Small electronics assemblers dose solder paste and glue onto short runs of boards. By hand this is slow and uneven, and a single-table machine stands idle while it is reloaded. They need a twin-table benchtop dispensing robot with two syringes: one board is dosed while the operator changes the other. They run the robot themselves and pay for its repairs, so common faults must be curable in-house with hand tools and few kinds of spares.

About 200 a year are to be built. The maker is a machine builder with its own machining and assembly, and the trade's usual suppliers of sheet metal, castings, mouldings, extrusions, coatings and electronics.

| Need | Target or limit |
|---|---|
| Boards | 200 wide × 170 mm deep on each table; surface 15 to 80 mm above the table |
| Reach | One needle over the whole board; both, at their closest, over 140 mm of its width |
| Syringes | 30 cc barrels, 25 mm across, Luer lock; spacing 130 to 200 mm; 10 mm height trim |
| Payload | 10 kg on each table; 5 kg of tools on the vertical axis |
| Speed | 500 mm/s level, 300 mm/s vertical; 1 s from board to board |
| Repeatability | ±0.05 mm |
| Bench room while working | 950 wide × 750 deep × 650 mm high |
| Mass | At most 80 kg |
| Supplies | 230 V, about 150 W; air at 0.4 to 0.6 MPa by 6 mm tube |
| Paste path | Rated for 7 bar |
| Guarding | No 12 mm finger reaches a drive's moving parts |
| Stop | Cuts motor power, holds the head up, vents the syringes; level rated to ISO 13849-1 |
| Repair | Any motor or driver changed within an hour |
| Price | About 6,000 US dollars |

## Design

**What the work asks of the axes**

A table with 10 kg on it moves about 12 kg. The cross axis carries about 11 kg: carriage, vertical drive, heads and a 5 kg tool. The loaded head alone weighs about 67 N. These masses are estimates, to be weighed.

The table centres stand 330 mm apart. At 500 mm/s and 3 m/s², crossing takes 0.33/0.5 + 0.5/3 = 0.83 s. That needs 11 × 3 = 33 N plus friction.

**Reloading beside a working head**

| Choice | Taken | Rejected, and why |
|---|---|---|
| Layout | Two moving tables under a fixed bridge | A moving bridge adds 11 kg of columns, beam, rails, motor and covers: 22 × 3 = 66 N before friction. It would also sweep over the table being reloaded |
| Drive | Toothed belt, 48 mm a turn | A ball screw of 10 mm lead turns at 3,000 rpm for 500 mm/s, too fast for a stepper on 24 V; the belt needs 625 rpm |
| Motors | Steppers, counted from a home switch | Servos with encoders would notice lost steps, but four sets do not suit the price |
| Beam | Open channel | A closed box twists less, but buries the X motor |
| Covers | Folded sheet | Moulds would have only 200 sets a year to pay for them |

Each table travels 300 mm. The needles' line lies at y = 351, so 170 mm of that serves the board. Another 76 mm brings the table forward until its rear edge is at y = 285, 50 mm clear of the syringe holders, where it is reloaded.

X travels 560 mm. The outer needle then covers the whole board. With the needles at their closest, the other covers the inner 157 mm.

**One drive, used four times**

All axes share one motor size, pulley, idler, belt clamp, switch, flag and buffer; the vertical motor adds a brake. This keeps the owner's spares few.

The pulley has 16 teeth of 3 mm, so its pitch radius is 48/2π = 7.64 mm. I expect 0.6 N m at 625 rpm, which gives 78 N, and about 95 N at 300 mm/s. Both torques are to be tested.

| Axis | Needed | Available |
|---|---|---|
| Y, each | 12 × 3 = 36 N + friction | 78 N |
| X | 33 N + friction | 78 N |
| Z, lifting at 2 m/s² | 67 + 7 × 2 = 81 N + friction | 95 N |
| Z, held without power | 67 N | 1.2 N m / 7.64 mm = 157 N |

The 9 mm belt may work at 180 N. Eight of its teeth lie in the clamp's grooves, so the grip does not rely on friction. Each motor is sunk into its plate, which brings the belt's pull close to its front bearing.

At full speed a loaded table carries ½ × 12 × 0.5² = 1.5 J into its polyurethane buffer. If that gives 5 mm, the peak is about 600 N.

**Rails that also hold down**

X and Y run on 15 mm profile rails, Z on 12 mm, with four blocks each. With 10 kg at a table's end, 95 mm from the middle, and block pairs 54 mm apart, the near pair carries 100 × 122/54 = 226 N. The far pair is pulled up by 126 N, which profile rails resist.

On X, a 5 kg tool hangs 196 mm in front of the beam: 49 × 0.196 = 9.6 N m. Rails 70 mm apart turn that into 137 N on each pair.

**A frame that stays light and square**

The deck is 720 × 583 × 12 mm: 13.6 kg in aluminium, 39.5 kg in steel. Steel would take a 70 kg robot to 96 kg, past the limit. The frame is therefore aluminium, with steel kept to thin sheet and small parts.

Dowels tie deck, cheeks, columns and beam. Two round holes 390 mm apart in deck and cheek would fight each other's tolerance, so the rear dowel locates the cheek and the front one lies in a slot and only aligns it.

**Two needles on one line**

Each holder slides 54.5 mm along the crossbar, for spacings of 115.5 to 224.5 mm. A screw moves the syringe 10.9 mm on a dovetail, and a lock knob closes the dovetail's jaw. A stop screw ends the trim where a needle, at the bottom of the stroke, is still 1 mm above the bare table; 2 mm lower, it would run 1 mm into it. The lower cup shifts 1 mm each way to line up the needles.

At 7 bar the air pushes 401 mm² × 0.7 = 281 N against a syringe cap, so it hooks under the barrel's flange.

**Materials and processes at 200 a year**

| Pieces | Material | Process and what it asks |
|---|---|---|
| Deck, cheeks, columns, carriages, tables, head pieces | 6061-T6 | Milled from plate or bar; 4.5 mm inside corners on most outlines |
| Ribs | 6061-T6 | Sawn bar, drilled and tapped |
| Beam | 6063-T6 | Extruded channel, sawn; both rail seats milled in one set-up |
| Skin, guards, pan, rear cover, housing, trough | DC01 | Laser-cut, folded where needed, powder-coated; the housing is welded first |
| Y and beam covers | S355 | As above; they span a whole axis and get leant on |
| Tray, hatches, flags | DC01, zinc | Laser-cut, folded where needed |
| Front panel, column and duct covers | 5052-H32 | Laser-cut, folded where needed |
| Idlers; axles | 6061-T6; 11SMnPb30 | Turned |
| Nut strips | S235, zinc | Milled |
| Controller board | FR4 | Etched and populated |

Motors, rails, belts, drivers, 350 W supply, valves, regulators, gauges, switches and syringes are bought.

**Leads, air and the stop**

X and Z lines rise in a covered duct in the left column. Those for Z continue through a chain of 48 mm bend radius in a trough behind the beam.

Each syringe has its own regulator and valve. At rest the valve joins it to a throttled ejector, which sucks the paste back.

The stop button has two contacts. One drops the motor relay, the brake and both valves; the other blocks step pulses and driver enable.

**Building and repairing it**

1. Dowel and bolt the cheeks to the deck and bolt on the ribs; fit panel, skin and Y drives.
2. Build the X drive on the beam. Set the beam on the left column, then close the frame with the right one.
3. Fit the beam cover, draw in the lines and close their duct. Slide in the electronics tray; fit the Y covers and tables.
4. Add the Z unit and heads; align the needles.

The tray draws out with the rear cover after six screws. The front panel's leads are long enough to stay on; those to the axes are unplugged, and the two syringe tubes pulled off their valves. Two hatches underneath reach the controls and, through windows in the tray, the Y motors.

**Verdict on the brief**

| Target | Verdict |
|---|---|
| Boards | Met: table 226 × 190 for boards of 200 × 170; needles rise 101 mm clear at lowest trim and descend to 12 mm at highest trim, for surfaces at 15 to 80 mm |
| Reach | Met: whole board; 157 mm by both at their closest, against 140 mm |
| Syringe settings | Met: 115.5 to 224.5 mm for the 130 to 200 mm asked; 10.9 mm trim for 10 mm |
| Payload, speed, 1 s crossing | To be tested; 0.83 s calculated for the level move between like points; how lifting and lowering fit the other 0.17 s, or overlap the move, has to be worked out |
| Repeatability | To be tested; one microstep is 48/6,400 = 0.0075 mm |
| Bench room | To be checked with the screens and the stand; 840 × 636 × 550 mm without them, with knobs and head travel |
| Mass | To be weighed with the screens and the stand; an estimated 70 kg without them |
| Supplies | 230 V and 6 mm air inlet fitted; 150 W, and suck-back at 0.4 MPa, to be tested |
| 7 bar | To be tested; the parts list gives no pressure rating for barrel, cap and needle, so their suppliers must state one |
| Guarding | Met by the nominal gaps, all under 12 mm: 8 mm at the Z housing, 11 mm at the Y and beam covers; fold tolerance and give must stay within that last 1 mm, to be tried with a 12 mm probe |
| Stop | Functions provided; **rated level missed**: the circuit is not certified. Before release, a certified safety relay must read both contacts and drop the brake, the valves and two monitored relays in the motor supply; the level needed has to be worked out from the risks, and room found for the relays on the tray |
| One-hour repair | To be tested; hex keys undo the screws of every motor and driver |
| Price | Not costed; parts, labour and the changes below have to be priced |

I accept these trade-offs, the third and fourth only if the change named is made before release:

- Lost steps go unnoticed until the next homing. How often X and Z must home to keep within ±0.05 mm is still open, and must be settled before release.
- The open beam twists. With the 5 kg tool at mid-span, TL/4GJ is about 0.00075 rad, or about 0.15 mm down and as much to the rear at the needle. It should repeat, so taught points can absorb it.
- The head passes the frame's sides by up to 46 mm, and the work area and the top of the cable chain are open to hands. Clear screens must enclose them, with a wall between the tables, a door before each and a shutter behind it, interlocked so that hands reach only a parked table whose own motor is cut off, and which is homed before it works again. Their cost, their fit within the bench room and the 10 kg still free, and the time for homing within the 1 s have to be worked out.
- The hatches need the robot tipped up. Its 70 kg and the screens could fall on someone, so a hinged stand, fixed to the bench, must carry and lock it, with the tables first emptied and pushed to the lower end, as nothing holds them without power; the force to tip it and the stand's own size and mass have to be worked out.
- The loaded tray sags by an estimated 1 mm.

The model doesn't have these changes yet: it still lacks the certified safety relay and the two monitored relays, the screens with their wall, doors, shutters and interlocks, and the hinged stand.

design.py (build123d, millimetres) builds the pieces and their assembly, and ends with product, the parts list, where each made piece names the folder of its shop programs. Its other words: bodies: what moves as one, the first standing still; joins: how the copies of a body hold; joints: a tree, each at 0 in the pose drawn; stops: copies that meet at the end of a range; couples: gears, screws, belts and cables; cables: drawn only; order: each copy with the way it comes from, and how far; show: about six seconds of the product at work; carries: the load of its use; yearly: how many are made in a year; spec: the ratings, loads, sizes and flows of such a product; drives: what moves each axis; tools: tool points with their payload. Part 1 of 4:

FILE: design.py
"""Twin-table, twin-head benchtop robot that dispenses solder paste: four belt axes on profile rails."""

import math
from collections import defaultdict
from dataclasses import dataclass, replace
from itertools import groupby

from build123d import *


UP, DOWN, LEFT, RIGHT, FRONT, REAR = (0, 0, 1), (0, 0, -1), (-1, 0, 0), (1, 0, 0), (0, -1, 0), (0, 1, 0)
SIDES = (-1, 1)

# Screws: pitch, tap drill, clearance hole, counterbore, cap head (across), key
PITCH = {3: 0.5, 4: 0.7, 5: 0.8, 6: 1, 8: 1.25}
CORE = {3: 2.5, 4: 3.3, 5: 4.2, 6: 5, 8: 6.8}
CLEAR = {3: 3.4, 4: 4.5, 5: 5.5, 6: 6.6, 8: 9}
COUNTERBORE = {3: 6.5, 4: 8, 5: 10, 6: 11, 8: 14.5}
CAP_HEAD = {3: 5.5, 4: 7, 5: 8.5, 6: 10, 8: 13}
KEY = {3: 2.5, 4: 3, 5: 4, 6: 5, 8: 6}
CLINCH_HOLE = {3: 4.2, 4: 5.4}
LEAD_IN, PRESS, SLIP, DOWEL_TIGHT = 0.4, 0.03, 0.03, 0.02
REAM_STOCK, REAM_SHORT = 0.2, 0.5  # a blind hole is drilled this much smaller, and reamed to this much short of its floor
PLAY = 0.4  # between a folded sheet and what it lies in
CORNER_R = 4.5  # inside corners of milled outlines

# Base
WIDTH, DEPTH, FOOT_H, DECK_Z = 750, 610, 15, 103
SKIN_T, NOSE_R, COVER_T, SEAM = 1.5, 18, 1.2, 0.2
RECESS_W, RECESS_TOP, RECESS_D = 554, 84, 25
INNER = 360  # half the room between the columns
PLATE_T, PAN_T = 12, 2
FACE_Z = DECK_Z - SKIN_T
UNDER_Z, FLOOR_Z, BACK_Y = FACE_Z - PLATE_T, FOOT_H + PAN_T, DEPTH - 2
CHEEK_T, RIB_T, RIB_H = 20, 15, 20
CHEEK_X, RIB_L = INNER - CHEEK_T / 2, 2 * (INNER - CHEEK_T - 1)
CHEEK_SCREWS_Y, PAN_SCREWS_Y, FEET_Y = (60, 180, 300, 420, 547), (120, 310, 500), (60, 560)
RIBS_Y, RIB_SCREWS_X = (150, 440), (-280, -50, 50, 280)
DECK_DOWELS_Y, DECK_DOWEL_SEAT, FRAME_DOWEL_L = (100, 490), 9, 20  # dowels tie deck, cheeks, columns and beam square
CHEEK_SLOT_Y, CHEEK_HOLE_Y = DECK_DOWELS_Y  # the rear dowel places a cheek; the front one lies in a slot, and only aligns it
CHEEK_SLOT_W, CHEEK_SLOT_L, CHEEK_DOWEL_DEPTH = 6 + SLIP, 8, FRAME_DOWEL_L - DECK_DOWEL_SEAT + 2
REAR_SCREWS = [(x, UNDER_Z + PLATE_T / 2) for x in (-320, -110, 110, 320)] + [(s * CHEEK_X, 30) for s in SIDES]
SKIN_WINDOW_W, SKIN_WINDOW_Y = 112, (101, 566)
HATCHES_Y, HATCH_OPENING, HATCH_LAP, INTAKE_Y = (101, 514), (600, 80), 16, 215  # under the panel's controls and the Y motors
HATCH_SCREWS = [(x, s * (HATCH_OPENING[1] + HATCH_LAP) / 2) for x in (-290, 0, 290) for s in SIDES]

# Front panel: x of each control
PANEL_T, PANEL_W, PANEL_FLANGE, PANEL_Z = 2, RIB_L, 22, 47
PANEL_SCREWS_X, PANEL_SCREW_Y = (-205, 20, 230), RECESS_D + 14
REGULATORS_X, GAUGES_X, GAUGE_Z, ROCKER_X = (-240, -165), (-90, -30), 49, 255
BUTTONS_X = [5 + 30 * k for k in range(8)]
BUTTON_THREADS = [12] * 4 + [16] * 4
GAUGE_D, REGULATOR_THREAD, ROCKER_W, ROCKER_H = 40, 30, 20, 26
PANEL_EARTH_X, CHEEK_EARTH_Y, FRONT_EARTH_Z = 305, 75, 49  # behind the skin

# Y covers and tables
Y_OFFSET, COVER_W, COVER_Y, COVER_H, COVER_NOSE_R = 165, 160, 82, 30, 15
SKIRT_H, COVER_TAB, TAB_H = 12, 18, 28
END_T, END_H, END_SCREW_X, END_SIDE_Z = 14, 20, 66, 10
ENDS_Y = (COVER_Y + 10, DEPTH - 9)
GUARD_X, GUARD_TAB, GUARD_H = (62, 74.2), 3, 8  # leaves 11 under the skirt, less than a finger
TABLE_W, TABLE_L, TABLE_T, TABLE_Z, TABLE_R = 226, 190, 10, 147, 5
TABLE_SCREW_Y, JIG_PITCH = 87.5, 40
TABLE_SCREWS = [(a * 25, b * TABLE_SCREW_Y) for a in SIDES for b in SIDES]
JIG_THREADS = [((j - 1.5) * JIG_PITCH, (k - 2) * JIG_PITCH) for j in range(4) for k in range(5)]  # M4, for the work's fixture
JIG_DOWELS, JIG_DOWEL_DEPTH = [(0, s * 1.5 * JIG_PITCH) for s in SIDES], 7  # 4 H7, for the fixture's pins
TABLE_DOWELS, DOWEL_L, DOWEL_SEAT = [(0, s * TABLE_SCREW_Y) for s in SIDES], 14, 8  # a table goes back where it was
SADDLE_W, SADDLE_WING_L, SADDLE_BODY_W, RISER_T, WING_LOW, WING_T = 190, 66, 144, 13, 10.5, 8

# Columns and beam
COLUMN_Y, COLUMN_D, COLUMN_T, COLUMN_COVER_T, COLUMN_EDGE, TOP_Z = 520, 99, 14, 1, 0.6, 432
COLUMN_BOLTS, COLUMN_DOWELS = [(534, 30), (585, 30), (534, 75), (560, 75)], [(530, 52), (600, 41)]  # y, z
COLUMN_DOWEL_SEAT = 10
COLUMN_COVER_SCREWS_Z = [(FOOT_H + TOP_Z) / 2 + k * 160 for k in (-1, 0, 1)]
DUCT_Y, DUCT_Z, DUCT_DEPTH = (579, 608), (48, 348), 9
DUCT_COVER_Y, DUCT_COVER_T, DUCT_MOUTH_Z, TROUGH_NOTCH = 554, 1.5, 305, 8
DUCT_SCREWS = [(y, z) for y in (566, 613) for z in (130, 209, 288)]
BEAM_H, BEAM_FACE_Y, BEAM_D = 122, 547, 29
BEAM_Z, BEAM_HALF = TOP_Z - BEAM_H / 2, BEAM_H / 2 - 1
BEAM_BOLTS = [(BEAM_FACE_Y + y, BEAM_Z + s * (BEAM_HALF - PLATE_T / 2)) for y in (6, 22) for s in SIDES]
BEAM_DOWELS = [(BEAM_FACE_Y + PLATE_T / 2, BEAM_Z + s * 42) for s in SIDES]
BEAM_COVER_LIP, BEAM_COVER_END = 16, 15  # the lips leave 11 to the beam, less than a finger
BEAM_COVER_SCREWS = [(COLUMN_Y + 9, BEAM_Z + s * 45) for s in SIDES]
TROUGH_SCREWS_X, TROUGH_SCREW_Y, TROUGH_LIP_Y = (-300, -100, 100, 300), 567, 603

# Drive parts that all axes share, in an axis's frame: x toward the motor, z out of the rails' face
MOTOR_W, MOTOR_L, MOTOR_FLANGE, MOTOR_PITCH, PILOT_D, SHAFT_D, SHAFT_L, SHAFT_FLAT = 56.4, 56, 5, 47.14, 38.1, 8, 21, 3.5  # NEMA 23
MOTOR_Z, MOTOR_POCKET = -7, 57.5  # the motor is sunk into its plate, so that the belt pulls close to its front bearing
BRAKE_D, BRAKE_L = 50, 28  # on the Z motor's rear end
BELT_PITCH, BELT_W, BELT_T, TOOTH_H, TOOTH_W, CORD, BELT_LOW = 3, 9, 1.3, 1.1, 1.8, 0.38, 2  # 3GT; BELT_T is its back, CORD the pitch line's depth in it
PULLEY_TEETH, PULLEY_FLANGE_D, PULLEY_FLANGE, PULLEY_Z, PULLEY_SET_Z = 16, 20, 1, (-5, 12.5), -1.75
LEAD = PULLEY_TEETH * BELT_PITCH  # travel for one turn of a motor
PULLEY_R = round(LEAD / math.tau - CORD, 2)
IDLER_R, IDLER_FLANGE_D, IDLER_FLANGE, IDLER_LOW, IDLER_W = 9, 24, 0.8, 1, 11
IDLER_Y = PULLEY_R - IDLER_R - TOOTH_H  # keeps the clamped strand parallel to the rails
BEARING_BORE, BEARING_D, BEARING_W = 5, 11, 5  # 685
IDLER_SEAT_D, IDLER_RIB_D, IDLER_LEAD = BEARING_D - 0.01, 9.6, 0.3  # seat N7
JOURNAL_D = BEARING_BORE - 0.02  # the inner rings stand still, and slide on
AXLE_D, AXLE_SEAT, AXLE_COLLAR_D, CLIP_GROOVE_D, CLIP_GROOVE_W, AXLE_TOP = 6, 5.5, 6.8, 4, 0.8, 14
AXLE_FLANGE_D, AXLE_FLANGE_T = 9, 0.7  # the shoulder that the axle is pressed home on
SLIDE_W, SLIDE_T, SLIDE_NOSE, SLIDE_TAIL, LUG_T, LUG_H, TENSION_Z, TENSION_TRAVEL = 22, 6, 9, 34, 9, 12, 8, 2
SLIDE_LOCKS = [(-17.5, s * 5.5) for s in SIDES]  # Y: locked from above
REAR_LOCKS, REAR_SLOT_W = [(-8.5, s * 7) for s in SIDES], 5  # X: locked from behind the beam, with its cover on
Z_TENSIONER_X, Z_TENSIONER_STEP, Z_TENSIONER_T, Z_LOCKS = (-16, 27), 12.5, 3.5, [(19, s * 5.5) for s in SIDES]  # Z: locked from the front, under the belt
DECK_GAP, BELT_CHANNEL = 16, (-16, 18)  # under a carriage, above the belt
RAIL_SEAT, RAIL_ROOM, BLOCK_ROOM = 1.5, 0.5, 1  # each rail lies against the minus wall of a milled seat, and the minus blocks against a shoulder
CLAMP_X = -6  # stays clear of the pulley when the buffer is crushed
CLAMP_L, CLAMP_Y, CLAMP_LOW, CLAMP_SLIT_TOP, CLAMP_TEETH, GROOVE_DEPTH = 25, (-2, 13), 1, 11.5, 8, 1.2
CLAMP_SCREWS = [(s * 7, 2) for s in SIDES]
SWITCH_Y, SWITCH_BEYOND, SWITCH_PITCH, SWITCH_BASE, SWITCH_HOLE = 14.5, 15, 19, 3, 6
FLAG_T, FLAG_TAB, FLAG_REACH, FLAG_W, FLAG_H = 1, (-22, -4), 18, 10, 10
FLAG_SCREWS = [(x, SWITCH_Y - 6) for x in (-17.5, -8.5)]
BUFFER_D, BUFFER_L, BUFFER_STUD, BUFFER_Y, BUFFER_Z = 10, 12, 6, 23, 20
STOP_T, STOP_W, STOP_H, STOP_SCREW_Y, STOP_SINK = 12, 26, 25, 7.5, 4.5
CARRIAGE_T, UNDER_HEAD = 8, 4.5


@dataclass(frozen=True)
class Guide:
    """A miniature profile rail and its block."""

    name: str
    rail_w: float
    rail_h: float
    rail_pitch: float
    block_w: float
    block_l: float
    height: float
    lift: float
    screws: tuple
    thread: float


MGN15 = Guide("MGN15C", 15, 10, 40, 32, 42.1, 16, 4, (20, 25), 4)
MGN12 = Guide("MGN12H", 12, 8, 25, 27, 45.4, 13, 3, (20, 20), 3.5)
RAIL_SINK = 4.5


@dataclass(frozen=True)
class BeltAxis:
    """A belt axis. Places are along its x; pose, low and high are those of the carriage's middle."""

    name: str
    frame: Location
    guide: Guide
    rail_l: float
    rail_mid: float
    gauge: float
    block_x: float
    half: float
    pose: float
    low: float
    high: float
    belt: int
    stop_ends: tuple = SIDES

    @property
    def motor(self):
        return self.high + self.half - 24

    @property
    def idler(self):
        wraps = LEAD / 2 + math.pi * (IDLER_R + TOOTH_H + CORD)
        return self.motor - round((self.belt - wraps) / 2)

    @property
    def switch(self):
        return self.high + self.half + SWITCH_BEYOND

    @property
    def pad(self):
        """The height of the blocks' tops."""
        return self.guide.height - RAIL_SEAT

    @property
    def channel(self):
        """The room for the blocks under a carriage; its minus wall is their shoulder."""
        edge = self.gauge + self.guide.block_w / 2
        return -edge, edge + BLOCK_ROOM

    @property
    def rail_holes(self):
        count = int((self.rail_l - 10) // self.guide.rail_pitch) + 1
        return [(k - (count - 1) / 2) * self.guide.rail_pitch for k in range(count)]

    @property
    def rail_screws(self):
        return [(self.rail_mid + x, s * self.gauge) for s in SIDES for x in self.rail_holes]

    @property
    def blocks(self):
        return [(a * self.block_x, b * self.gauge) for b in SIDES for a in SIDES]

    @property
    def block_screws(self):
        return [(x + dx, y + dy) for x, y in self.blocks for dx, dy in grid(*self.guide.screws)]

    @property
    def motor_screws(self):
        return [(self.motor + x, y) for x, y in grid(MOTOR_PITCH, MOTOR_PITCH)]

    @property
    def switch_screws(self):
        return [(self.switch, SWITCH_Y + s * SWITCH_PITCH / 2) for s in SIDES]

    def stop(self, end):
        """The middle of the stop block at the low (-1) or the high (1) end."""
        return (self.high if end > 0 else self.low) + end * (self.half + BUFFER_L + STOP_T / 2), -end * BUFFER_Y

    @property
    def stop_screws(self):
        return [(x, y + s * STOP_SCREW_Y) for x, y in map(self.stop, self.stop_ends) for s in SIDES]

    def at_idler(self, points):
        return [(self.idler + x, IDLER_Y + y) for x, y in points]

    @property
    def carriage(self):
        return self.frame * Pos(self.pose, 0, 0)


X_POSE, Z_FACE_Y = 16, 504
Y1 = BeltAxis("y1", Plane((-Y_OFFSET, 0, FACE_Z), REAR, UP).location, MGN15, 430, 340, 45, 27, 48, 230, 190, 490, 804)
Y2 = replace(Y1, name="y2", frame=Plane((Y_OFFSET, 0, FACE_Z), REAR, UP).location)
X = BeltAxis("x", Plane((0, BEAM_FACE_Y, BEAM_Z), LEFT, FRONT).location, MGN15, 670, 0, 35, 30, 52, -X_POSE, -280, 280, 1314)
Z = BeltAxis("z", Plane((X_POSE, Z_FACE_Y, 0), UP, FRONT).location, MGN12, 195, 404.5, 34, 23, 46, 442, 354, 454, 375, (1,))

# X carriage, in the X axis's frame (y points down)
X_BACK, X_RELIEF, X_RELIEF_Z, X_TOP, X_FOOT, X_FOOT_L = 1, 58, 10, -62, (63, 74), 82
SHELF_T, SHELF_SCREWS_X, SHELF_SCREW_Y = 10, (-36, 0, 36), BEAM_FACE_Y - (X_BACK + X_RELIEF_Z) / 2
SHELF_Z, Z_BACK_Y = BEAM_Z - X_TOP, Z_FACE_Y + PLATE_T
SHELF_NOTCH = (-34, 575)  # the leads go down behind and to the left of this corner

# Z unit, in the Z axis's frame
HOUSING_W, HOUSING_Y, HOUSING_Z, HOUSING_H, HOUSING_D, HOUSING_STEP_Z, HOUSING_R = 104, 460, 290, 260, 140, 440, 2.5
HOUSING_SLOT_Y, HOUSING_SLOT_TOP, HOUSING_SCREWS_Z = (480, 488), 508, (315, 420, 505)  # the slot is too narrow for a finger
HOUSING_IN = HOUSING_W / 2 - COVER_T
Z_HALF_W = HOUSING_IN - SEAM
Z_PLATE_X = (Z.low - Z.half - BUFFER_L, 540)  # the floor under it carries the lower buffer, and only the tubes pass over it
Z_FLOOR_T = Z_PLATE_X[0] - HOUSING_Z
Z_PLATE_SCREWS = [(SHELF_Z + SHELF_T / 2, s * 21) for s in SIDES] + [(BEAM_Z - sum(X_FOOT) / 2, s * 34) for s in SIDES]
Z_PLATE_DOWELS = [(BEAM_Z - sum(X_FOOT) / 2, s * 22) for s in SIDES]  # keep Z square to X
FLOOR_SCREW_Y, Z_TENSION_SINK = 45, 3
Z_SLIDE_FRONT, Z_SLIDE_W, Z_NECK_T, Z_NECK_L = 23, 96, 6, 6.5  # the ears pass the housing's slots on thin necks

# Head plate and crossbar, from the middle of the plate's lower front edge
HEAD_Y, HEAD_Z, HEAD_W, HEAD_H, HEAD_T, HEAD_NECK_W, HEAD_STEP = 447, 311, 140, 177, 8, 118, 51
WINDOW_W, WINDOW_H, WINDOW_Z, WINDOW_R = 66, 79, 113.5, 8
HEAD_HOLE_X, HEAD_SCREWS_Z, HEAD_DOWEL_Z, HEAD_SPARE_Z, HEAD_TUBE_Z = 64, (124, 168), 146, 103, 82
HEAD_SPARES = [(s * 27, z) for s in SIDES for z in (29, 43)]
SIDE_W, SIDE_H, SIDE_D = 16, 63, Z_FACE_Y - Z_SLIDE_FRONT - HEAD_Y - HEAD_T
HEAD_DOWEL_SEAT = 7
BAR_L, BAR_H, BAR_T, BAR_SCREWS, BAR_SLOT_X, BAR_SLOT_Z = 270, 25, 12, [(s * 20, 13) for s in SIDES], (42, 128), 18
BAR_WEB, STRIP_L, STRIP_W, STRIP_T = 5.5, 41, 8, 4

# One head, from the crossbar's lower front edge
HEAD_PITCH, HOLDER_W, HOLDER_T, HOLDER_Z, HOLDER_SCREW_X = 122, 42, 10, (-26, 29), 16  # a driver passes the syringe to both screws
HOLDER_LUG_W, HOLDER_LUG_Y, HOLDER_LUG_Z, TRIM_Y = 16, -35, 21, -20
DOVETAIL_ROOT, DOVETAIL_W, DOVETAIL_H, DOVETAIL_ANGLE, TRIM_STOP_Z, TRIM_STOP_SINK = 17, 22, 5, 60, -18.5, 7  # the stop keeps a needle off the bare table
GROOVE_MOUTH, GROOVE_H, JAW_SLIT, JAW_HINGE, JAW_HINGE_D = 17.8, 5.5, (7.7, 8.7), (9.7, -37), 5.2  # the slider's right flank is a jaw
SLIDER_W, SLIDER_Y, SLIDER_Z, SLIDER_THREAD = 30, (-42, -HOLDER_T), (-13, 9), 12
LOCK_Y, LOCK_Z, LOCK_COLLAR, DRAG_Z = -26, -5, 5, 4.5
ARM_Y, ARM_Z, ARM_SCREWS = -61, (-25, 1), [(s * 7, -12) for s in SIDES]
BACK_W, BACK_T, BACK_Z, RING_SCREW_X = 24, 8, (-34, 25), 6
SYRINGE_Y, SYRINGE_D, SYRINGE_BORE, SYRINGE_Z = -84, 25, 22.6, (-38, 73)  # 30 cc barrel, Luer lock
RING_D, RING_BORE, RING_LEAD_IN, RING_T, RING_SLIT, EAR_X, EAR_W, EAR_SCREW_X = 32, 25.4, 1, 8, 3, -24, 14, -19.5
CUP_D, CUP_BORE, CUP_T, CUP_HOLE = 30, 26, 7, 14  # the barrel's nose cone centres itself in the hole
CUP_SHIFT, CUP_REBATE_Y = 1, 14.5  # slots bring the two needles into one line
KNOB_Z, TRIM_L, LOCK_L, LOCK_NUT_H, NEEDLE_Z = 41, 45, 20, 5, -71
TRIM_COLLAR = KNOB_Z - HOLDER_Z[1]
LOCK_NUT_Z = HOLDER_LUG_Z - 0.1  # set to this end play
PISTON_Z, PISTON_L, PISTON_SEAT, CAP_PLUG = 40, 14, 3, 10  # in the barrel

# Electronics tray and rear cover
TRAY_W, TRAY_T, TRAY_Y, TRAY_Z, TRAY_TAB_W, TRAY_TAB_H = 670, 2, 186, 28, 40, 22
TRAY_LIP_Y, TRAY_LIP_Z = 180, 37  # the folded front edge stiffens it, and passes under the Y motors
TRAY_TABS_X, TRAY_WINDOW = (-Y_OFFSET, -55, 55, Y_OFFSET), (72, 80)  # a window under each Y motor, over the rear hatch
TRAY_TAB_SCREWS = [(x + dx, TRAY_Z + 13) for x in TRAY_TABS_X for dx in (-11, 11)]
SUPPLY_AT, SUPPLY_SIZE, SUPPLY_SCREWS = (270, 400), (115, 215, 30), (50, 150)
DRIVERS_AT, DRIVER_PITCH = {"x": (-52, 275), "z": (52, 275), "y1": (-52, 405), "y2": (52, 405)}, 112
BOARD_AT, BOARD_SIZE, BOARD_T, BOARD_LIFT, BOARD_HOLE = (0, 528), (190, 110), 1.6, 8, 3.2
BOARD_SCREWS = [(x, s * (BOARD_SIZE[1] / 2 - 5)) for x in (5 - BOARD_SIZE[0] / 2, 0, BOARD_SIZE[0] / 2 - 5) for s in SIDES]
BOARD_PLUGS = {"buttons": (0, -36), "y1 signal": (-76, -38), "x signal": (-56, -38), "z signal": (56, -38), "y2 signal": (76, -38),
               "valve 1": (-84, -4), "valve 2": (-84, -18), "y1 home": (-82, 25), "x home": (-62, 42), "z home": (-44, 42), "y2 home": (82, 25),
               "fan": (-20, 42), "pendant": (50, 36), "power": (84, -18), "relay": (84, -4), "stop": (26, -38), "z brake": (-80, 42)}
HEADER_PITCH = 2.54
STOP_COLUMNS = (-0.5, 2)  # on the stop plug, the grey lead ends at pins 2 and 3; the red one ends at pin 5, with its other core led over to pin 1
BOARD_Z = TRAY_Z - TRAY_T + BOARD_LIFT
EAR_T = 3
# Units on two feet: middle and distance between their screws, along y
RELAY_AT, FILTER_AT, MANIFOLD_AT = (255, 224, 60), (-305, 500, 72), (-305, 390, 52)
FUSES_AT, FUSES_PITCH = (0, 200), 108  # it lies along x
CHANNELS_X = (-245, -215)  # valve, ejector and throttle of each head stand in one line
VALVES_AT, EJECTORS_AT = [(x, 270, 102) for x in CHANNELS_X], [(x, 430, 70) for x in CHANNELS_X]
FAN_AT, FAN_W, FAN_T, FAN_PITCH = (0, 59), 50, 15, 40
INLET_AT, INLET_CUT, INLET_PITCH = (280, 58), (27.5, 31.5), 40  # IEC 60320 C14
PENDANT_AT, PENDANT_CUT, PENDANT_PITCH = (80, 60), (19.5, 11), 25  # DE-9
EARTH_AT, AIR_IN_AT, THROTTLES_AT = (225, 70), (-295, 48), [(x, 44) for x in CHANNELS_X]

# Energy chain, 10 x 20 inside
CHAIN_Y, CHAIN_W, CHAIN_H, CHAIN_R, LINK_L, LINK_TONGUE, LINK_SCREWS_X = 590, 27, 14, 48, 22, 2, (-21, -9)
LINK_SCREWS = [(x, CHAIN_Y) for x in LINK_SCREWS_X]
TROUGH_Z = BEAM_Z - BEAM_HALF
CHAIN_TOP = TROUGH_Z + 2 * CHAIN_R + CHAIN_H
HANGER_L, HANGER_W = 24, 10


# Features


def grid(along, across):
    return [(a * along / 2, b * across / 2) for a in SIDES for b in SIDES]


def at_z(z, points):
    return [(x, y, z) for x, y in points]


def at_y(y, points):
    return [(x, y, z) for x, z in points]


def at_x(x, points):
    return [(x, y, z) for y, z in points]


def seen(frame, points):
    """Points of a frame, as they lie in the frame that holds it."""
    return [tuple((frame * Pos(*point)).position) for point in points]


def facing(point, way):
    """A place whose z points the given way, with x along the product's x where it can be."""
    return Plane(point, REAR if abs(Vector(way).X) > 0.5 else RIGHT, way).location


def block(x, y, z, mode=Mode.ADD):
    """A box between two x, two y and two z; a single number is a size about the middle."""
    spans = [sorted(v) if isinstance(v, tuple) else (-v / 2, v / 2) for v in (x, y, z)]
    with Locations(tuple((a + b) / 2 for a, b in spans)):
        Box(*(b - a for a, b in spans), mode=mode)


def rod(d, start, end, points=((0, 0, 0),), way=UP, mode=Mode.ADD):
    """A round from start to end along way, at each point."""
    with Locations(*[facing(point, way) * Pos(0, 0, (start + end) / 2) for point in points]):
        Cylinder(d / 2, abs(end - start), mode=mode)


def cone(d0, d1, start, end, points=((0, 0, 0),), way=UP, mode=Mode.ADD):
    with Locations(*[facing(point, way) * Pos(0, 0, (start + end) / 2) for point in points]):
        Cone(d0 / 2, d1 / 2, end - start, mode=mode)


def drilled(points, way, d, depth):
    """Holes from the face that looks the given way."""
    rod(d, -depth, 0, points, way, Mode.SUBTRACT)


def tapped(points, way, m, depth, blind=False):
    drilled(points, way, m, depth)
    if blind:
        drilled(points, way, CORE[m], depth + 3 * PITCH[m])


def sunk(points, way, m, sink, depth):
    """Counterbored holes for cap screws."""
    drilled(points, way, COUNTERBORE[m], sink)
    drilled(points, way, CLEAR[m], depth)


def reamed(points, way, d, depth, lead=LEAD_IN):
    """H7 holes with a lead-in."""
    drilled(points, way, d, depth)
    cone(d, d + 2 * lead, -lead, 0, points, way, Mode.SUBTRACT)


def dowelled(points, way, d, depth):
    """Blind H7 holes; a pressed dowel stops on the floor."""
    reamed(points, way, d, depth - REAM_SHORT)
    drilled(points, way, round(d - REAM_STOCK, 1), depth)


def window(points, way, w, h, r, depth):
    """Round-cornered openings or pockets; a slot if r is half of w or h."""
    with BuildSketch(*[Plane(facing(point, way)) for point in points]) as opening:
        if 2 * r < min(w, h):
            RectangleRounded(w, h, r)
        else:
            SlotOverall(max(w, h), min(w, h), rotation=0 if w > h else 90)
    extrude(opening.sketch, -depth, dir=way, mode=Mode.SUBTRACT)


def outline(plane, corners):
    """A sketch through corners (u, v), or (u, v, radius) where they are rounded."""
    with BuildSketch(plane) as shape:
        Polygon(*[corner[:2] for corner in corners], align=None)
        for u, v, *radius in corners:
            if radius:
                fillet(shape.vertices().sort_by_distance((u, v, 0))[0], radius[0])
    return shape.sketch


def prism(way, start, end, corners, mode=Mode.ADD):
    """An outline drawn in (x, y), (x, z) or (y, z), from start to end along UP, REAR or RIGHT."""
    plane = {UP: Plane.XY.offset(start), REAR: Plane.XZ.offset(-start), RIGHT: Plane.YZ.offset(start)}[way]
    extrude(outline(plane, corners), end - start, dir=way, mode=mode)


def mirrored(corners):
    """An outline from its half on the plus side of u."""
    return [*corners, *[(-u, *rest) for u, *rest in corners[::-1]]]


def folded(path, t, r=None):
    """The section of a sheet whose outside follows path, turning left; r is the inside radius, t if not given."""
    r, points = r or t, [Vector(*point) for point in path]
    lefts = [Vector(a.Y - b.Y, b.X - a.X).normalized() * t for a, b in zip(points, points[1:])]
    inner = [p + shift for p, shift in zip(points, [lefts[0], *(a + b for a, b in zip(lefts, lefts[1:])), lefts[-1]])]
    side = lambda line, radius: [(p.X, p.Y, radius) if 0 < k < len(line) - 1 else (p.X, p.Y) for k, p in enumerate(line)]
    return side(points, r + t) + side(inner, r)[::-1]


def hood(width, front, rear, top, t, nose_r, nose_low, side_low, side_rear):
    """A sheet top with a rolled nose and two folded sides, whose corners lie inside the nose."""
    half, root = width / 2, front + nose_r
    prism(RIGHT, -half, half, folded([(rear, top), (front, top), (front, nose_low)], t, nose_r - t))
    for s in SIDES:
        block((s * (half - 2 * t), s * half), (root, rear), (top - t, top), Mode.SUBTRACT)
        block((s * (half - 2.6 * t), s * half), (root, root + t), (top - t, top), Mode.SUBTRACT)
    prism(REAR, root + t, side_rear, folded([(half, side_low), (half, top), (-half, top), (-half, side_low)], t))
    for s in SIDES:
        r, high = nose_r - t - SEAM, top - 3.1 * t
        with BuildSketch(Plane.YZ.offset(s * (half - t / 2))) as corner:
            with Locations((root, top - nose_r)):
                Circle(r)
                Rectangle(r, top - nose_r - side_low, align=Align.MAX)
            with Locations((root, side_low)):
                Rectangle(t, high - side_low, align=Align.MIN)
            with Locations((root + t, side_low)):
                Rectangle(nose_r + t, high - side_low, align=(Align.MAX, Align.MIN), mode=Mode.INTERSECT)
        extrude(corner.sketch, t / 2, both=True)


def pocket(frame, x, y, z, r=CORNER_R):
    """A round-cornered pocket between two x, two y and two z of a frame."""
    with BuildSketch(Plane(frame * Pos(sum(x) / 2, sum(y) / 2, z[0]))) as plan:
        RectangleRounded(x[1] - x[0], y[1] - y[0], r)
    extrude(plan.sketch, z[1] - z[0], mode=Mode.SUBTRACT)


def axis_seats(axis, frame=Location(), run_out=0):
    """Seats and holes in an axis's plate for its rails, motor, home switch and stop blocks."""
    reach, half, side = axis.rail_l / 2 + CORNER_R + 0.5, axis.guide.rail_w / 2, MOTOR_POCKET / 2
    for s in SIDES:
        pocket(frame, (axis.rail_mid - reach - run_out, axis.rail_mid + reach), (s * axis.gauge - half, s * axis.gauge + half + RAIL_ROOM), (-RAIL_SEAT, 0))
    pocket(frame, (axis.motor - side, axis.motor + side), (-side, side), (-PLATE_T, MOTOR_Z))
    reamed(seen(frame, [(axis.motor, 0, MOTOR_Z)]), DOWN, PILOT_D + 0.1, -MOTOR_Z)
    for m, points in ((3, axis.rail_screws + axis.switch_screws), (4, axis.stop_screws + axis.motor_screws)):
        tapped(seen(frame, at_z(0, points)), UP, m, PLATE_T)
    drilled(seen(frame, [(axis.switch, SWITCH_Y, 0)]), UP, SWITCH_HOLE + 0.5, PLATE_T)


def tension_seat(axis, frame=Location(), ends=(-SLIDE_TAIL, SLIDE_NOSE)):
    """The pocket in which the idler's slide runs."""
    room, half = TENSION_TRAVEL + 1, SLIDE_W / 2 + 0.1
    pocket(frame, (axis.idler + ends[0] - room, axis.idler + ends[1] + room), (IDLER_Y - half, IDLER_Y + half), (-SLIDE_T, 0), 3.5)


def carriage_seats(axis, top):
    """The belt's channel in a carriage, and the holes for its four blocks, the belt clamp and the home flag."""
    block(2 * axis.half, BELT_CHANNEL, (0, DECK_GAP), Mode.SUBTRACT)
    sunk(at_z(top, axis.block_screws), UP, 3, top - head_level(axis), top - axis.pad)
    sunk(seen(Pos(CLAMP_X, 0, top), CLAMP_SCREWS), UP, 3, top - DECK_GAP - UNDER_HEAD, top - DECK_GAP)
    tapped(at_z(top, [(axis.half + x, y) for x, y in FLAG_SCREWS]), UP, 3, top - DECK_GAP)


def head_level(axis):
    """Where the heads of the M3 x 8 block screws bear, so that their tips stay clear of the threads' ends."""
    return axis.pad + 8.5 - axis.guide.thread


# Base


def make_deck_skin():
    with BuildPart() as skin:
        hood(WIDTH, 0, DEPTH, DECK_Z, SKIN_T, NOSE_R, FOOT_H, FOOT_H, COLUMN_Y - PLAY)
        edge = RECESS_W / 2
        block(RECESS_W + 4 * SKIN_T, (0, SKIN_T), (FOOT_H, RECESS_TOP), Mode.SUBTRACT)
        block(RECESS_W + 5.2 * SKIN_T, (0, SKIN_T), (RECESS_TOP - SKIN_T, RECESS_TOP), Mode.SUBTRACT)
        for s in SIDES:
            wall = [(s * edge, RECESS_D), (s * edge, 0), (s * (edge + 10), 0)]
            prism(UP, FOOT_H, RECESS_TOP - SKIN_T, folded(wall[::s], SKIN_T))
            block((s * (INNER - PLAY), s * WIDTH / 2), (COLUMN_Y - PLAY, DEPTH), (FACE_Z, DECK_Z), Mode.SUBTRACT)
        near, far = SKIN_WINDOW_Y
        window([(s * Y_OFFSET, (near + far) / 2, DECK_Z) for s in SIDES], UP, SKIN_WINDOW_W, far - near, 5, SKIN_T)
        drilled(at_z(DECK_Z, END_SCREWS), UP, CLEAR[5], SKIN_T)
    return skin.part


END_SCREWS = [(a * Y_OFFSET + b * END_SCREW_X, y) for a in SIDES for y in ENDS_Y for b in SIDES]
FRAME_SCREWS = [(s * CHEEK_X, y) for s in SIDES for y in CHEEK_SCREWS_Y] + [(x, y) for y in RIBS_Y for x in RIB_SCREWS_X]
PANEL_SCREWS = [(x, PANEL_SCREW_Y) for x in PANEL_SCREWS_X]
PAN_SCREWS = [(s * CHEEK_X, y) for s in SIDES for y in PAN_SCREWS_Y] + PANEL_SCREWS
FEET = [(s * CHEEK_X, y) for s in SIDES for y in FEET_Y]
DECK_DOWELS = [(s * CHEEK_X, y) for s in SIDES for y in DECK_DOWELS_Y]
HATCH_NUTS = [(x, middle + y) for middle in HATCHES_Y for x, y in HATCH_SCREWS]


def make_deck_plate():
    with BuildPart() as plate:
        block(2 * INNER, (RECESS_D, BACK_Y), (UNDER_Z, FACE_Z))
        for axis in (Y1, Y2):
            axis_seats(axis, axis.frame)
            tension_seat(axis, axis.frame)
            tapped(seen(axis.frame, at_z(-SLIDE_T, axis.at_idler(SLIDE_LOCKS))), UP, 4, PLATE_T - SLIDE_T)
        sunk(at_z(FACE_Z, FRAME_SCREWS), UP, 6, 6.5, PLATE_T)
        sunk(at_z(FACE_Z, PANEL_SCREWS), UP, 4, 5, PLATE_T)
        tapped(at_z(FACE_Z, END_SCREWS), UP, 5, PLATE_T)
        dowelled(at_z(UNDER_Z, DECK_DOWELS), DOWN, 6 - DOWEL_TIGHT, DECK_DOWEL_SEAT)
        tapped(at_y(BACK_Y, [p for p in REAR_SCREWS if p[1] > UNDER_Z]), REAR, 4, 10, blind=True)
    return plate.part


def make_cheek():
    with BuildPart() as cheek:
        step = [(BACK_Y, DUCT_Z[0]), (DUCT_Y[0], DUCT_Z[0], 2 * CORNER_R), (DUCT_Y[0], UNDER_Z)]  # lets the leads into the column
        prism(RIGHT, -CHEEK_T / 2, CHEEK_T / 2, [(RECESS_D, FLOOR_Z), (BACK_Y, FLOOR_Z), *step, (RECESS_D, UNDER_Z)])
        tapped(at_x(CHEEK_T / 2, COLUMN_BOLTS), RIGHT, 8, CHEEK_T)
        for way in (LEFT, RIGHT):
            reamed(at_x(way[0] * CHEEK_T / 2, COLUMN_DOWELS), way, 6 + SLIP, CHEEK_T)
        dowelled([(0, CHEEK_HOLE_Y, UNDER_Z)], UP, 6 + SLIP, CHEEK_DOWEL_DEPTH)
        window([(0, CHEEK_SLOT_Y, UNDER_Z)], UP, CHEEK_SLOT_W, CHEEK_SLOT_L, CHEEK_SLOT_W / 2, CHEEK_DOWEL_DEPTH)
        top = cheek.faces().sort_by(Axis.Z)[-1]
        chamfer(top.inner_wires().sort_by_distance((0, CHEEK_SLOT_Y, UNDER_Z))[0].edges(), LEAD_IN)
        tapped([(0, y, UNDER_Z) for y in CHEEK_SCREWS_Y], UP, 6, 13, blind=True)
        tapped([(0, y, FLOOR_Z) for y in PAN_SCREWS_Y], DOWN, 4, 10, blind=True)
        tapped([(0, y, FLOOR_Z) for y in FEET_Y], DOWN, 8, 15, blind=True)
        tapped([(0, BACK_Y, REAR_SCREWS[-1][1])], REAR, 4, 10, blind=True)
        tapped([(-CHEEK_T / 2, CHEEK_EARTH_Y, FRONT_EARTH_Z)], LEFT, 4, 9, blind=True)
    return cheek.part


def make_rib():
    with BuildPart() as rib:
        block(RIB_L, RIB_T, (-RIB_H, 0))
        tapped([(x, 0, 0) for x in RIB_SCREWS_X], UP, 6, 13, blind=True)
    return rib.part


def make_bottom_pan():
    with BuildPart() as pan:
        side, notch, front = WIDTH / 2 - SKIN_T - 0.5, RECESS_W / 2 + SKIN_T + 0.5, SKIN_T + 0.5
        half = [(notch, RECESS_D, 1), (notch, front, 3), (side, front, 2), (side, COLUMN_Y - 0.5, 2), (INNER - 0.5, COLUMN_Y - 0.5), (INNER - 0.5, BACK_Y, 2)]
        prism(UP, FOOT_H, FLOOR_Z, mirrored(half))
        drilled(at_z(FLOOR_Z, PAN_SCREWS), UP, CLEAR[4], PAN_T)
        drilled(at_z(FLOOR_Z, FEET), UP, CLEAR[8], PAN_T)
        window([(12 * k, INTAKE_Y, FLOOR_Z) for k in range(-9, 10)], UP, 4, 50, 2, PAN_T)  # air intake
        window([(0, y, FLOOR_Z) for y in HATCHES_Y], UP, *HATCH_OPENING, 8, PAN_T)
        drilled(at_z(FLOOR_Z, HATCH_NUTS), UP, CLINCH_HOLE[4], PAN_T)
    return pan.part


def make_hatch():
    with BuildPart() as hatch:
        x, y = (size / 2 + HATCH_LAP for size in HATCH_OPENING)
        prism(UP, -SKIN_T, 0, mirrored([(x, s * y, 5) for s in SIDES]))
        drilled(at_z(0, HATCH_SCREWS), UP, CLEAR[4], SKIN_T)
    return hatch.part


def make_front_panel():
    with BuildPart() as panel:
        back = RECESS_D + PANEL_FLANGE
        prism(RIGHT, -PANEL_W / 2, PANEL_W / 2, folded([(back, UNDER_Z), (RECESS_D, UNDER_Z), (RECESS_D, FLOOR_Z), (back, FLOOR_Z)], PANEL_T))
        rounds = [(x, PANEL_Z, REGULATOR_THREAD) for x in REGULATORS_X] + [(x, GAUGE_Z, GAUGE_D) for x in GAUGES_X]
        for x, z, d in rounds + [(x, PANEL_Z, d) for x, d in zip(BUTTONS_X, BUTTON_THREADS)]:
            drilled([(x, RECESS_D, z)], FRONT, d + 0.3, PANEL_T)
        window([(ROCKER_X, RECESS_D, GAUGE_Z)], FRONT, ROCKER_W + 0.2, ROCKER_H + 0.2, 0.3, PANEL_T)
        drilled(at_z(UNDER_Z, PANEL_SCREWS), UP, CLINCH_HOLE[4], UNDER_Z - FLOOR_Z)
        drilled([(PANEL_EARTH_X, RECESS_D, FRONT_EARTH_Z)], FRONT, 4, PANEL_T)
    return panel.part


def about(middle, pitch):
    """Two screws side by side."""
    return [(middle[0] + s * pitch / 2, middle[1]) for s in SIDES]


FAN_SCREWS = [(FAN_AT[0] + x, FAN_AT[1] + z) for x, z in grid(FAN_PITCH, FAN_PITCH)]
SOCKET_SCREWS = about(INLET_AT, INLET_PITCH) + about(PENDANT_AT, PENDANT_PITCH)


def make_rear_cover():
    with BuildPart() as cover:
        outside = BACK_Y + SKIN_T
        prism(REAR, BACK_Y, outside, mirrored([(INNER - 0.5, FOOT_H, 2), (INNER - 0.5, FACE_Z - PLAY, 2)]))
        drilled(at_y(outside, REAR_SCREWS + TRAY_TAB_SCREWS), REAR, CLEAR[4], SKIN_T)
        drilled(at_y(outside, FAN_SCREWS + SOCKET_SCREWS), REAR, CLEAR[3], SKIN_T)
        drilled(at_y(outside, [AIR_IN_AT, *THROTTLES_AT]), REAR, 12.3, SKIN_T)
        drilled(at_y(outside, [EARTH_AT]), REAR, 4, SKIN_T)
        for middle, cut in ((INLET_AT, INLET_CUT), (PENDANT_AT, PENDANT_CUT)):
            window(at_y(outside, [middle]), REAR, *cut, 1, SKIN_T)
        for k in range(-3, 4):  # fan grille
            window([(FAN_AT[0], outside, FAN_AT[1] + 6 * k)], REAR, 2 * round(math.sqrt(23**2 - (6 * k) ** 2)), 4, 2, SKIN_T)
    return cover.part


FOOTED = [RELAY_AT, FILTER_AT, MANIFOLD_AT, *VALVES_AT, *EJECTORS_AT, *[(x, y, DRIVER_PITCH) for x, y in DRIVERS_AT.values()]]
TRAY_SCREWS = [(x, y + s * pitch / 2) for x, y, pitch in FOOTED for s in SIDES] + about(FUSES_AT, FUSES_PITCH)
SUPPLY_HOLES = [(SUPPLY_AT[0] + x, SUPPLY_AT[1] + y) for x, y in grid(*SUPPLY_SCREWS)]
STANDOFFS = [(BOARD_AT[0] + x, BOARD_AT[1] + y) for x, y in BOARD_SCREWS]


def make_tray():
    with BuildPart() as tray:
        t, half = TRAY_T, TRAY_W / 2
        low, rear, lip = TRAY_Z - t, BACK_Y - 3 * t, half - 3 * t
        prism(REAR, TRAY_Y, rear, folded([(half, FLOOR_Z), (half, TRAY_Z), (-half, TRAY_Z), (-half, FLOOR_Z)], t))
        prism(RIGHT, -lip, lip, folded([(TRAY_LIP_Y, TRAY_LIP_Z), (TRAY_LIP_Y, low), (TRAY_Y, low)], t))
        for x in TRAY_TABS_X:
            prism(RIGHT, x - TRAY_TAB_W / 2, x + TRAY_TAB_W / 2, folded([(rear, low), (BACK_Y, low), (BACK_Y, TRAY_Z + TRAY_TAB_H)], t))
        window([(s * Y_OFFSET, HATCHES_Y[1], TRAY_Z) for s in SIDES], UP, *TRAY_WINDOW, 6, t)
        drilled(at_y(BACK_Y, TRAY_TAB_SCREWS), REAR, CLINCH_HOLE[4], t)
        drilled(at_z(TRAY_Z, TRAY_SCREWS + STANDOFFS), UP, CLINCH_HOLE[3], t)
        drilled(at_z(TRAY_Z, SUPPLY_HOLES), UP, CLEAR[4], t)
    return tray.part


def make_controller_board():
    with BuildPart() as board:
        prism(UP, 0, BOARD_T, mirrored([(BOARD_SIZE[0] / 2, s * BOARD_SIZE[1] / 2) for s in SIDES]))
        drilled(at_z(BOARD_T, BOARD_SCREWS), UP, BOARD_HOLE, BOARD_T)
    return board.part


# Y axes


def make_y_cover():
    with BuildPart() as cover:
        hood(COVER_W, COVER_Y, DEPTH, COVER_H, SKIN_T, COVER_NOSE_R, 0.3, COVER_H - TAB_H, DEPTH)
        near, far, low = COVER_Y + COVER_TAB, DEPTH - COVER_TAB, COVER_H - SKIRT_H
        prism(RIGHT, -COVER_W / 2, COVER_W / 2, [(near, 0), (far, 0), (far, low, 4), (near, low, 4)], Mode.SUBTRACT)
        drilled([(COVER_W / 2, y, END_SIDE_Z) for y in ENDS_Y], RIGHT, CLEAR[4], COVER_W)
    return cover.part


def make_belt_guard():
    with BuildPart() as guard:
        t, (inside, outside), half = COVER_T, GUARD_X, (ENDS_Y[1] - ENDS_Y[0]) / 2
        clear = half - END_T / 2 - 1
        prism(REAR, -clear, clear, folded([(inside, 0), (outside, 0), (outside, GUARD_H)], t))
        for s in SIDES:  # its ends lie under the end blocks
            block((inside - GUARD_TAB, outside - 3 * t), (s * (clear - 2 * t), s * (half + END_T / 2)), (0, t))
        drilled([(END_SCREW_X, s * half, t) for s in SIDES], UP, CLEAR[5], t)
    return guard.part


def make_end_block():
    with BuildPart() as end:
        half = COVER_W / 2 - SKIN_T - SEAM
        block(2 * half, END_T, (COVER_T, END_H))
        sunk([(s * END_SCREW_X, 0, END_H) for s in SIDES], UP, 5, 6, END_H)
        sunk([(-IDLER_Y, -END_T / 2, TENSION_Z - SKIN_T)], FRONT, 4, 4.5, END_T)
        for way in (LEFT, RIGHT):
            tapped([(way[0] * half, 0, END_SIDE_Z)], way, 4, half - END_SCREW_X)
    return end.part


def make_saddle():
    with BuildPart() as saddle:
        body, wing, tip, top = SADDLE_BODY_W / 2, SADDLE_WING_L / 2, SADDLE_W / 2, TABLE_Z - TABLE_T - FACE_Z
        plan = [(wing, -tip), (wing, -body, CORNER_R), (Y1.half, -body), (Y1.half, body), (wing, body, CORNER_R), (wing, tip)]
        prism(UP, WING_LOW, top, mirrored(plan))
        block(2 * Y1.half, Y1.channel, (0, Y1.pad), Mode.SUBTRACT)
        block(2 * Y1.half, 2 * (tip - RISER_T), (DECK_GAP + CARRIAGE_T, top), Mode.SUBTRACT)
        for s in SIDES:  # the cover's skirts run in these grooves
            block(2 * Y1.half, (s * body, s * (tip - RISER_T)), (WING_LOW + WING_T, top), Mode.SUBTRACT)
        carriage_seats(Y1, DECK_GAP + CARRIAGE_T)
        tapped(at_z(top, TABLE_SCREWS), UP, 5, 13, blind=True)
        dowelled(at_z(top, TABLE_DOWELS), UP, 4 - DOWEL_TIGHT, DOWEL_SEAT)
    return saddle.part


def make_table():
    with BuildPart() as table:
        prism(UP, -TABLE_T, 0, mirrored([(TABLE_L / 2, s * TABLE_W / 2, TABLE_R) for s in SIDES]))
        sunk(at_z(0, TABLE_SCREWS), UP, 5, 5.5, TABLE_T)
        tapped(at_z(0, JIG_THREADS), UP, 4, TABLE_T)
        dowelled(at_z(0, JIG_DOWELS), UP, 4, JIG_DOWEL_DEPTH)
        dowelled(at_z(-TABLE_T, TABLE_DOWELS), DOWN, 4 + SLIP, DOWEL_L - DOWEL_SEAT + 1)
    return table.part


# Drive parts


def make_tension_slide():
    with BuildPart() as slide:
        half = SLIDE_W / 2
        prism(UP, -SLIDE_T, LUG_H, [(SLIDE_NOSE, -half, 4), (SLIDE_NOSE, half, 4), (-SLIDE_TAIL, half, 4), (-SLIDE_TAIL, -half, 4)])
        block((LUG_T - SLIDE_TAIL, SLIDE_NOSE), SLIDE_W, (0, LUG_H), Mode.SUBTRACT)
        reamed([(0, 0, 0)], UP, AXLE_D, SLIDE_T)
        window(at_z(0, SLIDE_LOCKS), UP, CLEAR[4] + 2 * TENSION_TRAVEL, CLEAR[4], CLEAR[4] / 2, SLIDE_T)
        tapped(at_z(0, REAR_LOCKS), UP, 4, SLIDE_T)
        tapped([(-SLIDE_TAIL, 0, TENSION_Z)], LEFT, 4, LUG_T)
    return slide.part


def make_z_tensioner():
    with BuildPart() as slide:
        half, (tail, nose), ledge = SLIDE_W / 2, Z_TENSIONER_X, Z_TENSIONER_T - SLIDE_T
        prism(UP, -SLIDE_T, 0, [(nose, -half, 4), (nose, half, 4), (tail, half, 4), (tail, -half, 4)])
        block((Z_TENSIONER_STEP, nose), SLIDE_W, (ledge, 0), Mode.SUBTRACT)  # the belt clamp passes over the lock screws
        reamed([(0, 0, 0)], UP, AXLE_D, SLIDE_T)
        window(at_z(ledge, Z_LOCKS), UP, CLEAR[4] + 2 * TENSION_TRAVEL, CLEAR[4], CLEAR[4] / 2, Z_TENSIONER_T)
        tapped([(tail, 0, -SLIDE_T / 2)], LEFT, 3, 8.5, blind=True)
    return slide.part


def make_stop_block():
    with BuildPart() as stop:
        block(STOP_T, STOP_W, (0, STOP_H))
        sunk([(0, s * STOP_SCREW_Y, STOP_H) for s in SIDES], UP, 4, STOP_SINK, STOP_H)
        tapped([(STOP_T / 2, 0, BUFFER_Z)], RIGHT, 4, STOP_T)
    return stop.part


def turned(profile):
    """A round piece from its half section (radius, z)."""
    revolve(outline(Plane.XZ, profile), Axis.Z)


def make_idler():
    with BuildPart() as idler:
        rim, seat, rib = IDLER_FLANGE_D / 2, IDLER_SEAT_D / 2, IDLER_RIB_D / 2
        half = [(rib, BEARING_W), (seat, BEARING_W), (seat, IDLER_LEAD), (seat + IDLER_LEAD, 0), (rim, 0), (rim, IDLER_FLANGE), (IDLER_R, IDLER_FLANGE)]
        turned(half + [(r, IDLER_W - z) for r, z in half[::-1]])
    return idler.part


def axle_profile():
    """Pressed foot, flange, collar under the bearings' inner rings, their seat, and the groove for a DIN 6799 clip."""
    foot, flange, collar, seat, groove = (d / 2 for d in (AXLE_D + PRESS, AXLE_FLANGE_D, AXLE_COLLAR_D, JOURNAL_D, CLIP_GROOVE_D))
    clip = IDLER_LOW + IDLER_W
    return [(0, -AXLE_SEAT), (foot - LEAD_IN, -AXLE_SEAT), (foot, LEAD_IN - AXLE_SEAT), (foot, 0), (flange, 0), (flange, AXLE_FLANGE_T), (collar, AXLE_FLANGE_T),
            (collar, IDLER_LOW), (seat, IDLER_LOW), (seat, clip), (groove, clip), (groove, clip + CLIP_GROOVE_W), (seat, clip + CLIP_GROOVE_W),
            (seat, AXLE_TOP - LEAD_IN), (seat - LEAD_IN, AXLE_TOP), (0, AXLE_TOP)]


def make_idler_axle():
    with BuildPart() as axle:
        turned(axle_profile())
    return axle.part


BELT_MID = BELT_LOW + BELT_W / 2

def make_belt_clamp(slit=True):
    """Eight of the belt's teeth lie in its grooves. The slit is only as wide as the belt's back, so they cannot ride out,
    and the plate below it keeps the belt in."""
    with BuildPart() as clamp:
        block(CLAMP_L, CLAMP_Y, (CLAMP_LOW, DECK_GAP))
        grooves = [((k - (CLAMP_TEETH - 1) / 2) * BELT_PITCH, PULLEY_R - GROOVE_DEPTH + TOOTH_W / 2) for k in range(CLAMP_TEETH)]
        drilled(at_z(CLAMP_LOW, grooves), DOWN, TOOTH_W, CLAMP_SLIT_TOP - CLAMP_LOW)
        tapped(at_z(DECK_GAP, CLAMP_SCREWS), UP, 3, 9, blind=True)
        if slit:
            block(CLAMP_L, (PULLEY_R, PULLEY_R + BELT_T), (CLAMP_LOW, CLAMP_SLIT_TOP), Mode.SUBTRACT)
    return clamp.part


def make_home_flag():
    with BuildPart() as flag:
        outside = SWITCH_Y + FLAG_T / 2
        prism(RIGHT, *FLAG_TAB, folded([(outside, -FLAG_H), (outside, 0), (outside - FLAG_W, 0)], FLAG_T))
        block((FLAG_TAB[1], FLAG_REACH), (outside - FLAG_T, outside), (-FLAG_H, -3 * FLAG_T))
        drilled(at_z(0, FLAG_SCREWS), UP, CLEAR[3], FLAG_T)
    return flag.part


# Bridge

X_TENSION = (BEAM_FACE_Y - TENSION_Z, BEAM_Z - IDLER_Y)
COLUMN_BACK = COLUMN_Y + COLUMN_D
COLUMN_COVER_SCREWS = [(COLUMN_T / 2, z) for z in COLUMN_COVER_SCREWS_Z]
X_TENSION_SINK, BEAM_BOLT_SINK, COLUMN_BOLT_SINK, BEAM_COVER_SINK = 4.5, 6.5, 8.5, 6


def column(side):
    """A column's plate, from its inner face."""
    out, face = (side, 0, 0), side * COLUMN_T
    block((0, face), (COLUMN_Y, COLUMN_BACK), (FOOT_H, TOP_Z))
    chamfer(faces().sort_by(Axis.X)[-1 if side > 0 else 0].edges(), COLUMN_EDGE)
    sunk(at_x(face, COLUMN_BOLTS), out, 8, COLUMN_BOLT_SINK, COLUMN_T)
    sunk(at_x(face, BEAM_BOLTS), out, 6, BEAM_BOLT_SINK, COLUMN_T)
    sunk(at_x(face, BEAM_COVER_SCREWS), out, 3, BEAM_COVER_SINK, COLUMN_T)
    dowelled(at_x(0, COLUMN_DOWELS + BEAM_DOWELS), (-side, 0, 0), 6 - DOWEL_TIGHT, COLUMN_DOWEL_SEAT)
    tapped([(side * x, COLUMN_BACK, z) for x, z in COLUMN_COVER_SCREWS], REAR, 3, 7, blind=True)


def make_right_column():
    with BuildPart() as right:
        column(1)
        sunk(at_x(COLUMN_T, [X_TENSION]), RIGHT, 4, X_TENSION_SINK, COLUMN_T)
    return right.part


def make_left_column():
    with BuildPart() as left:
        column(-1)
        window([(0, sum(DUCT_Y) / 2, sum(DUCT_Z) / 2)], RIGHT, DUCT_Y[1] - DUCT_Y[0], DUCT_Z[1] - DUCT_Z[0], 7, DUCT_DEPTH)
        tapped(at_x(0, DUCT_SCREWS), RIGHT, 3, 7, blind=True)
    return left.part


def make_column_cover():
    with BuildPart() as cover:
        t, half = COLUMN_COVER_T, (TOP_Z - FOOT_H) / 2
        prism(UP, -half, half, folded([(COLUMN_T + t, COLUMN_Y), (COLUMN_T + t, COLUMN_BACK + t), (1, COLUMN_BACK + t)], t))
        drilled([(x, COLUMN_BACK + t, z - FOOT_H - half) for x, z in COLUMN_COVER_SCREWS], REAR, CLEAR[3], t)
    return cover.part


def make_duct_cover():
    with BuildPart() as cover:
        low, high, (near, far) = DECK_Z + PLAY, TROUGH_Z - COVER_T - PLAY, DUCT_Y
        mouth = [(far, high), (far, DUCT_MOUTH_Z), (near, DUCT_MOUTH_Z), (near, high)]  # takes the edge guard
        prism(RIGHT, 0, DUCT_COVER_T, [(DUCT_COVER_Y, low, 1), (COLUMN_BACK, low, 1), (COLUMN_BACK, high, 1), *mouth, (DUCT_COVER_Y, high, 1)])
        drilled(at_x(DUCT_COVER_T, DUCT_SCREWS), RIGHT, CLEAR[3], DUCT_COVER_T)
    return cover.part


def beam_section():
    """A channel whose flanges point to the rear."""
    inside = BEAM_HALF - PLATE_T
    return mirrored([(BEAM_HALF, 0), (BEAM_HALF, -BEAM_D), (inside, -BEAM_D, 1), (inside, -PLATE_T, 4)])


def make_beam():
    with BuildPart() as beam:
        prism(RIGHT, -INNER, INNER, beam_section())
        axis_seats(X)
        tension_seat(X)
        window(at_z(0, X.at_idler(REAR_LOCKS)), UP, REAR_SLOT_W + 2 * TENSION_TRAVEL, REAR_SLOT_W, REAR_SLOT_W / 2, PLATE_T)
        for way in (LEFT, RIGHT):
            tapped([(way[0] * INNER, BEAM_Z - z, BEAM_FACE_Y - y) for y, z in BEAM_BOLTS], way, 6, 15, blind=True)
            dowelled([(way[0] * INNER, BEAM_Z - z, BEAM_FACE_Y - y) for y, z in BEAM_DOWELS], way, 6 + SLIP, FRAME_DOWEL_L - COLUMN_DOWEL_SEAT + 2)
        tapped([(-x, BEAM_HALF, BEAM_FACE_Y - TROUGH_SCREW_Y) for x in TROUGH_SCREWS_X], REAR, 4, 8, blind=True)
    return beam.part


def make_beam_cover():
    with BuildPart() as cover:
        t, high, end = COVER_T, BEAM_H / 2, INNER - PLAY
        long = end - 3 * t
        prism(RIGHT, -long, long, folded([(BEAM_COVER_LIP, high), (0, high), (0, -high), (BEAM_COVER_LIP, -high)], t))
        prism(UP, 3 * t - high, high - 3 * t, folded([(-end, BEAM_COVER_END), (-end, 0), (end, 0), (end, BEAM_COVER_END)], t))
        drilled([(INNER, y - COLUMN_Y, z - BEAM_Z) for y, z in BEAM_COVER_SCREWS], RIGHT, CLINCH_HOLE[3], 2 * INNER)
    return cover.part


def make_chain_trough():
    with BuildPart() as trough:
        low, rear = TROUGH_Z - COVER_T, COLUMN_BACK + COLUMN_COVER_T
        prism(RIGHT, PLAY - INNER, INNER - PLAY, folded([(TROUGH_SCREW_Y - 7, low), (rear, low), (rear, TOP_Z), (TROUGH_LIP_Y, TOP_Z)], COVER_T))
        window([(-INNER, sum(DUCT_Y) / 2, low)], DOWN, 2 * TROUGH_NOTCH, DUCT_Y[1] - DUCT_Y[0], 3, COVER_T)  # keeps its edge off the leads
        drilled([(x, TROUGH_SCREW_Y, low) for x in TROUGH_SCREWS_X], DOWN, CLEAR[4], COVER_T)
        drilled(at_z(low, LINK_SCREWS), DOWN, CLEAR[3], COVER_T)
    return trough.part


X_NOSE = BEAM_FACE_Y - Z_BACK_Y
X_DOWELS = [(y, BEAM_Z - z) for z, y in Z_PLATE_DOWELS]


def make_x_carriage():
    with BuildPart() as carriage:
        half, foot, front = X.half, X_FOOT_L / 2, DECK_GAP + CARRIAGE_T
        prism(UP, X_BACK, X_NOSE, mirrored([(half, X_TOP), (half, X_RELIEF), (foot, X_RELIEF, CORNER_R), (foot, X_FOOT[1])]))
        block(2 * half, X.channel, (X_BACK, X.pad), Mode.SUBTRACT)
        block(2 * half, (X_TOP, X_FOOT[0]), (front, X_NOSE), Mode.SUBTRACT)
        for edge in ((X_TOP, -X_RELIEF + 1), (X_RELIEF - 1, X_FOOT[0])):  # the beam cover's lips run here
            block(2 * half, edge, (X_RELIEF_Z, X_NOSE), Mode.SUBTRACT)
        carriage_seats(X, front)
        tapped([(x, X_TOP, BEAM_FACE_Y - SHELF_SCREW_Y) for x in SHELF_SCREWS_X], FRONT, 5, X.channel[0] - X_TOP)
        tapped([(y, BEAM_Z - z, X_NOSE) for z, y in Z_PLATE_SCREWS if z < BEAM_Z], UP, 5, 12, blind=True)
        dowelled(at_z(X_NOSE, X_DOWELS), UP, 4 - DOWEL_TIGHT, DOWEL_SEAT)
    return carriage.part


HOUSING_BACK = HOUSING_Y + HOUSING_D
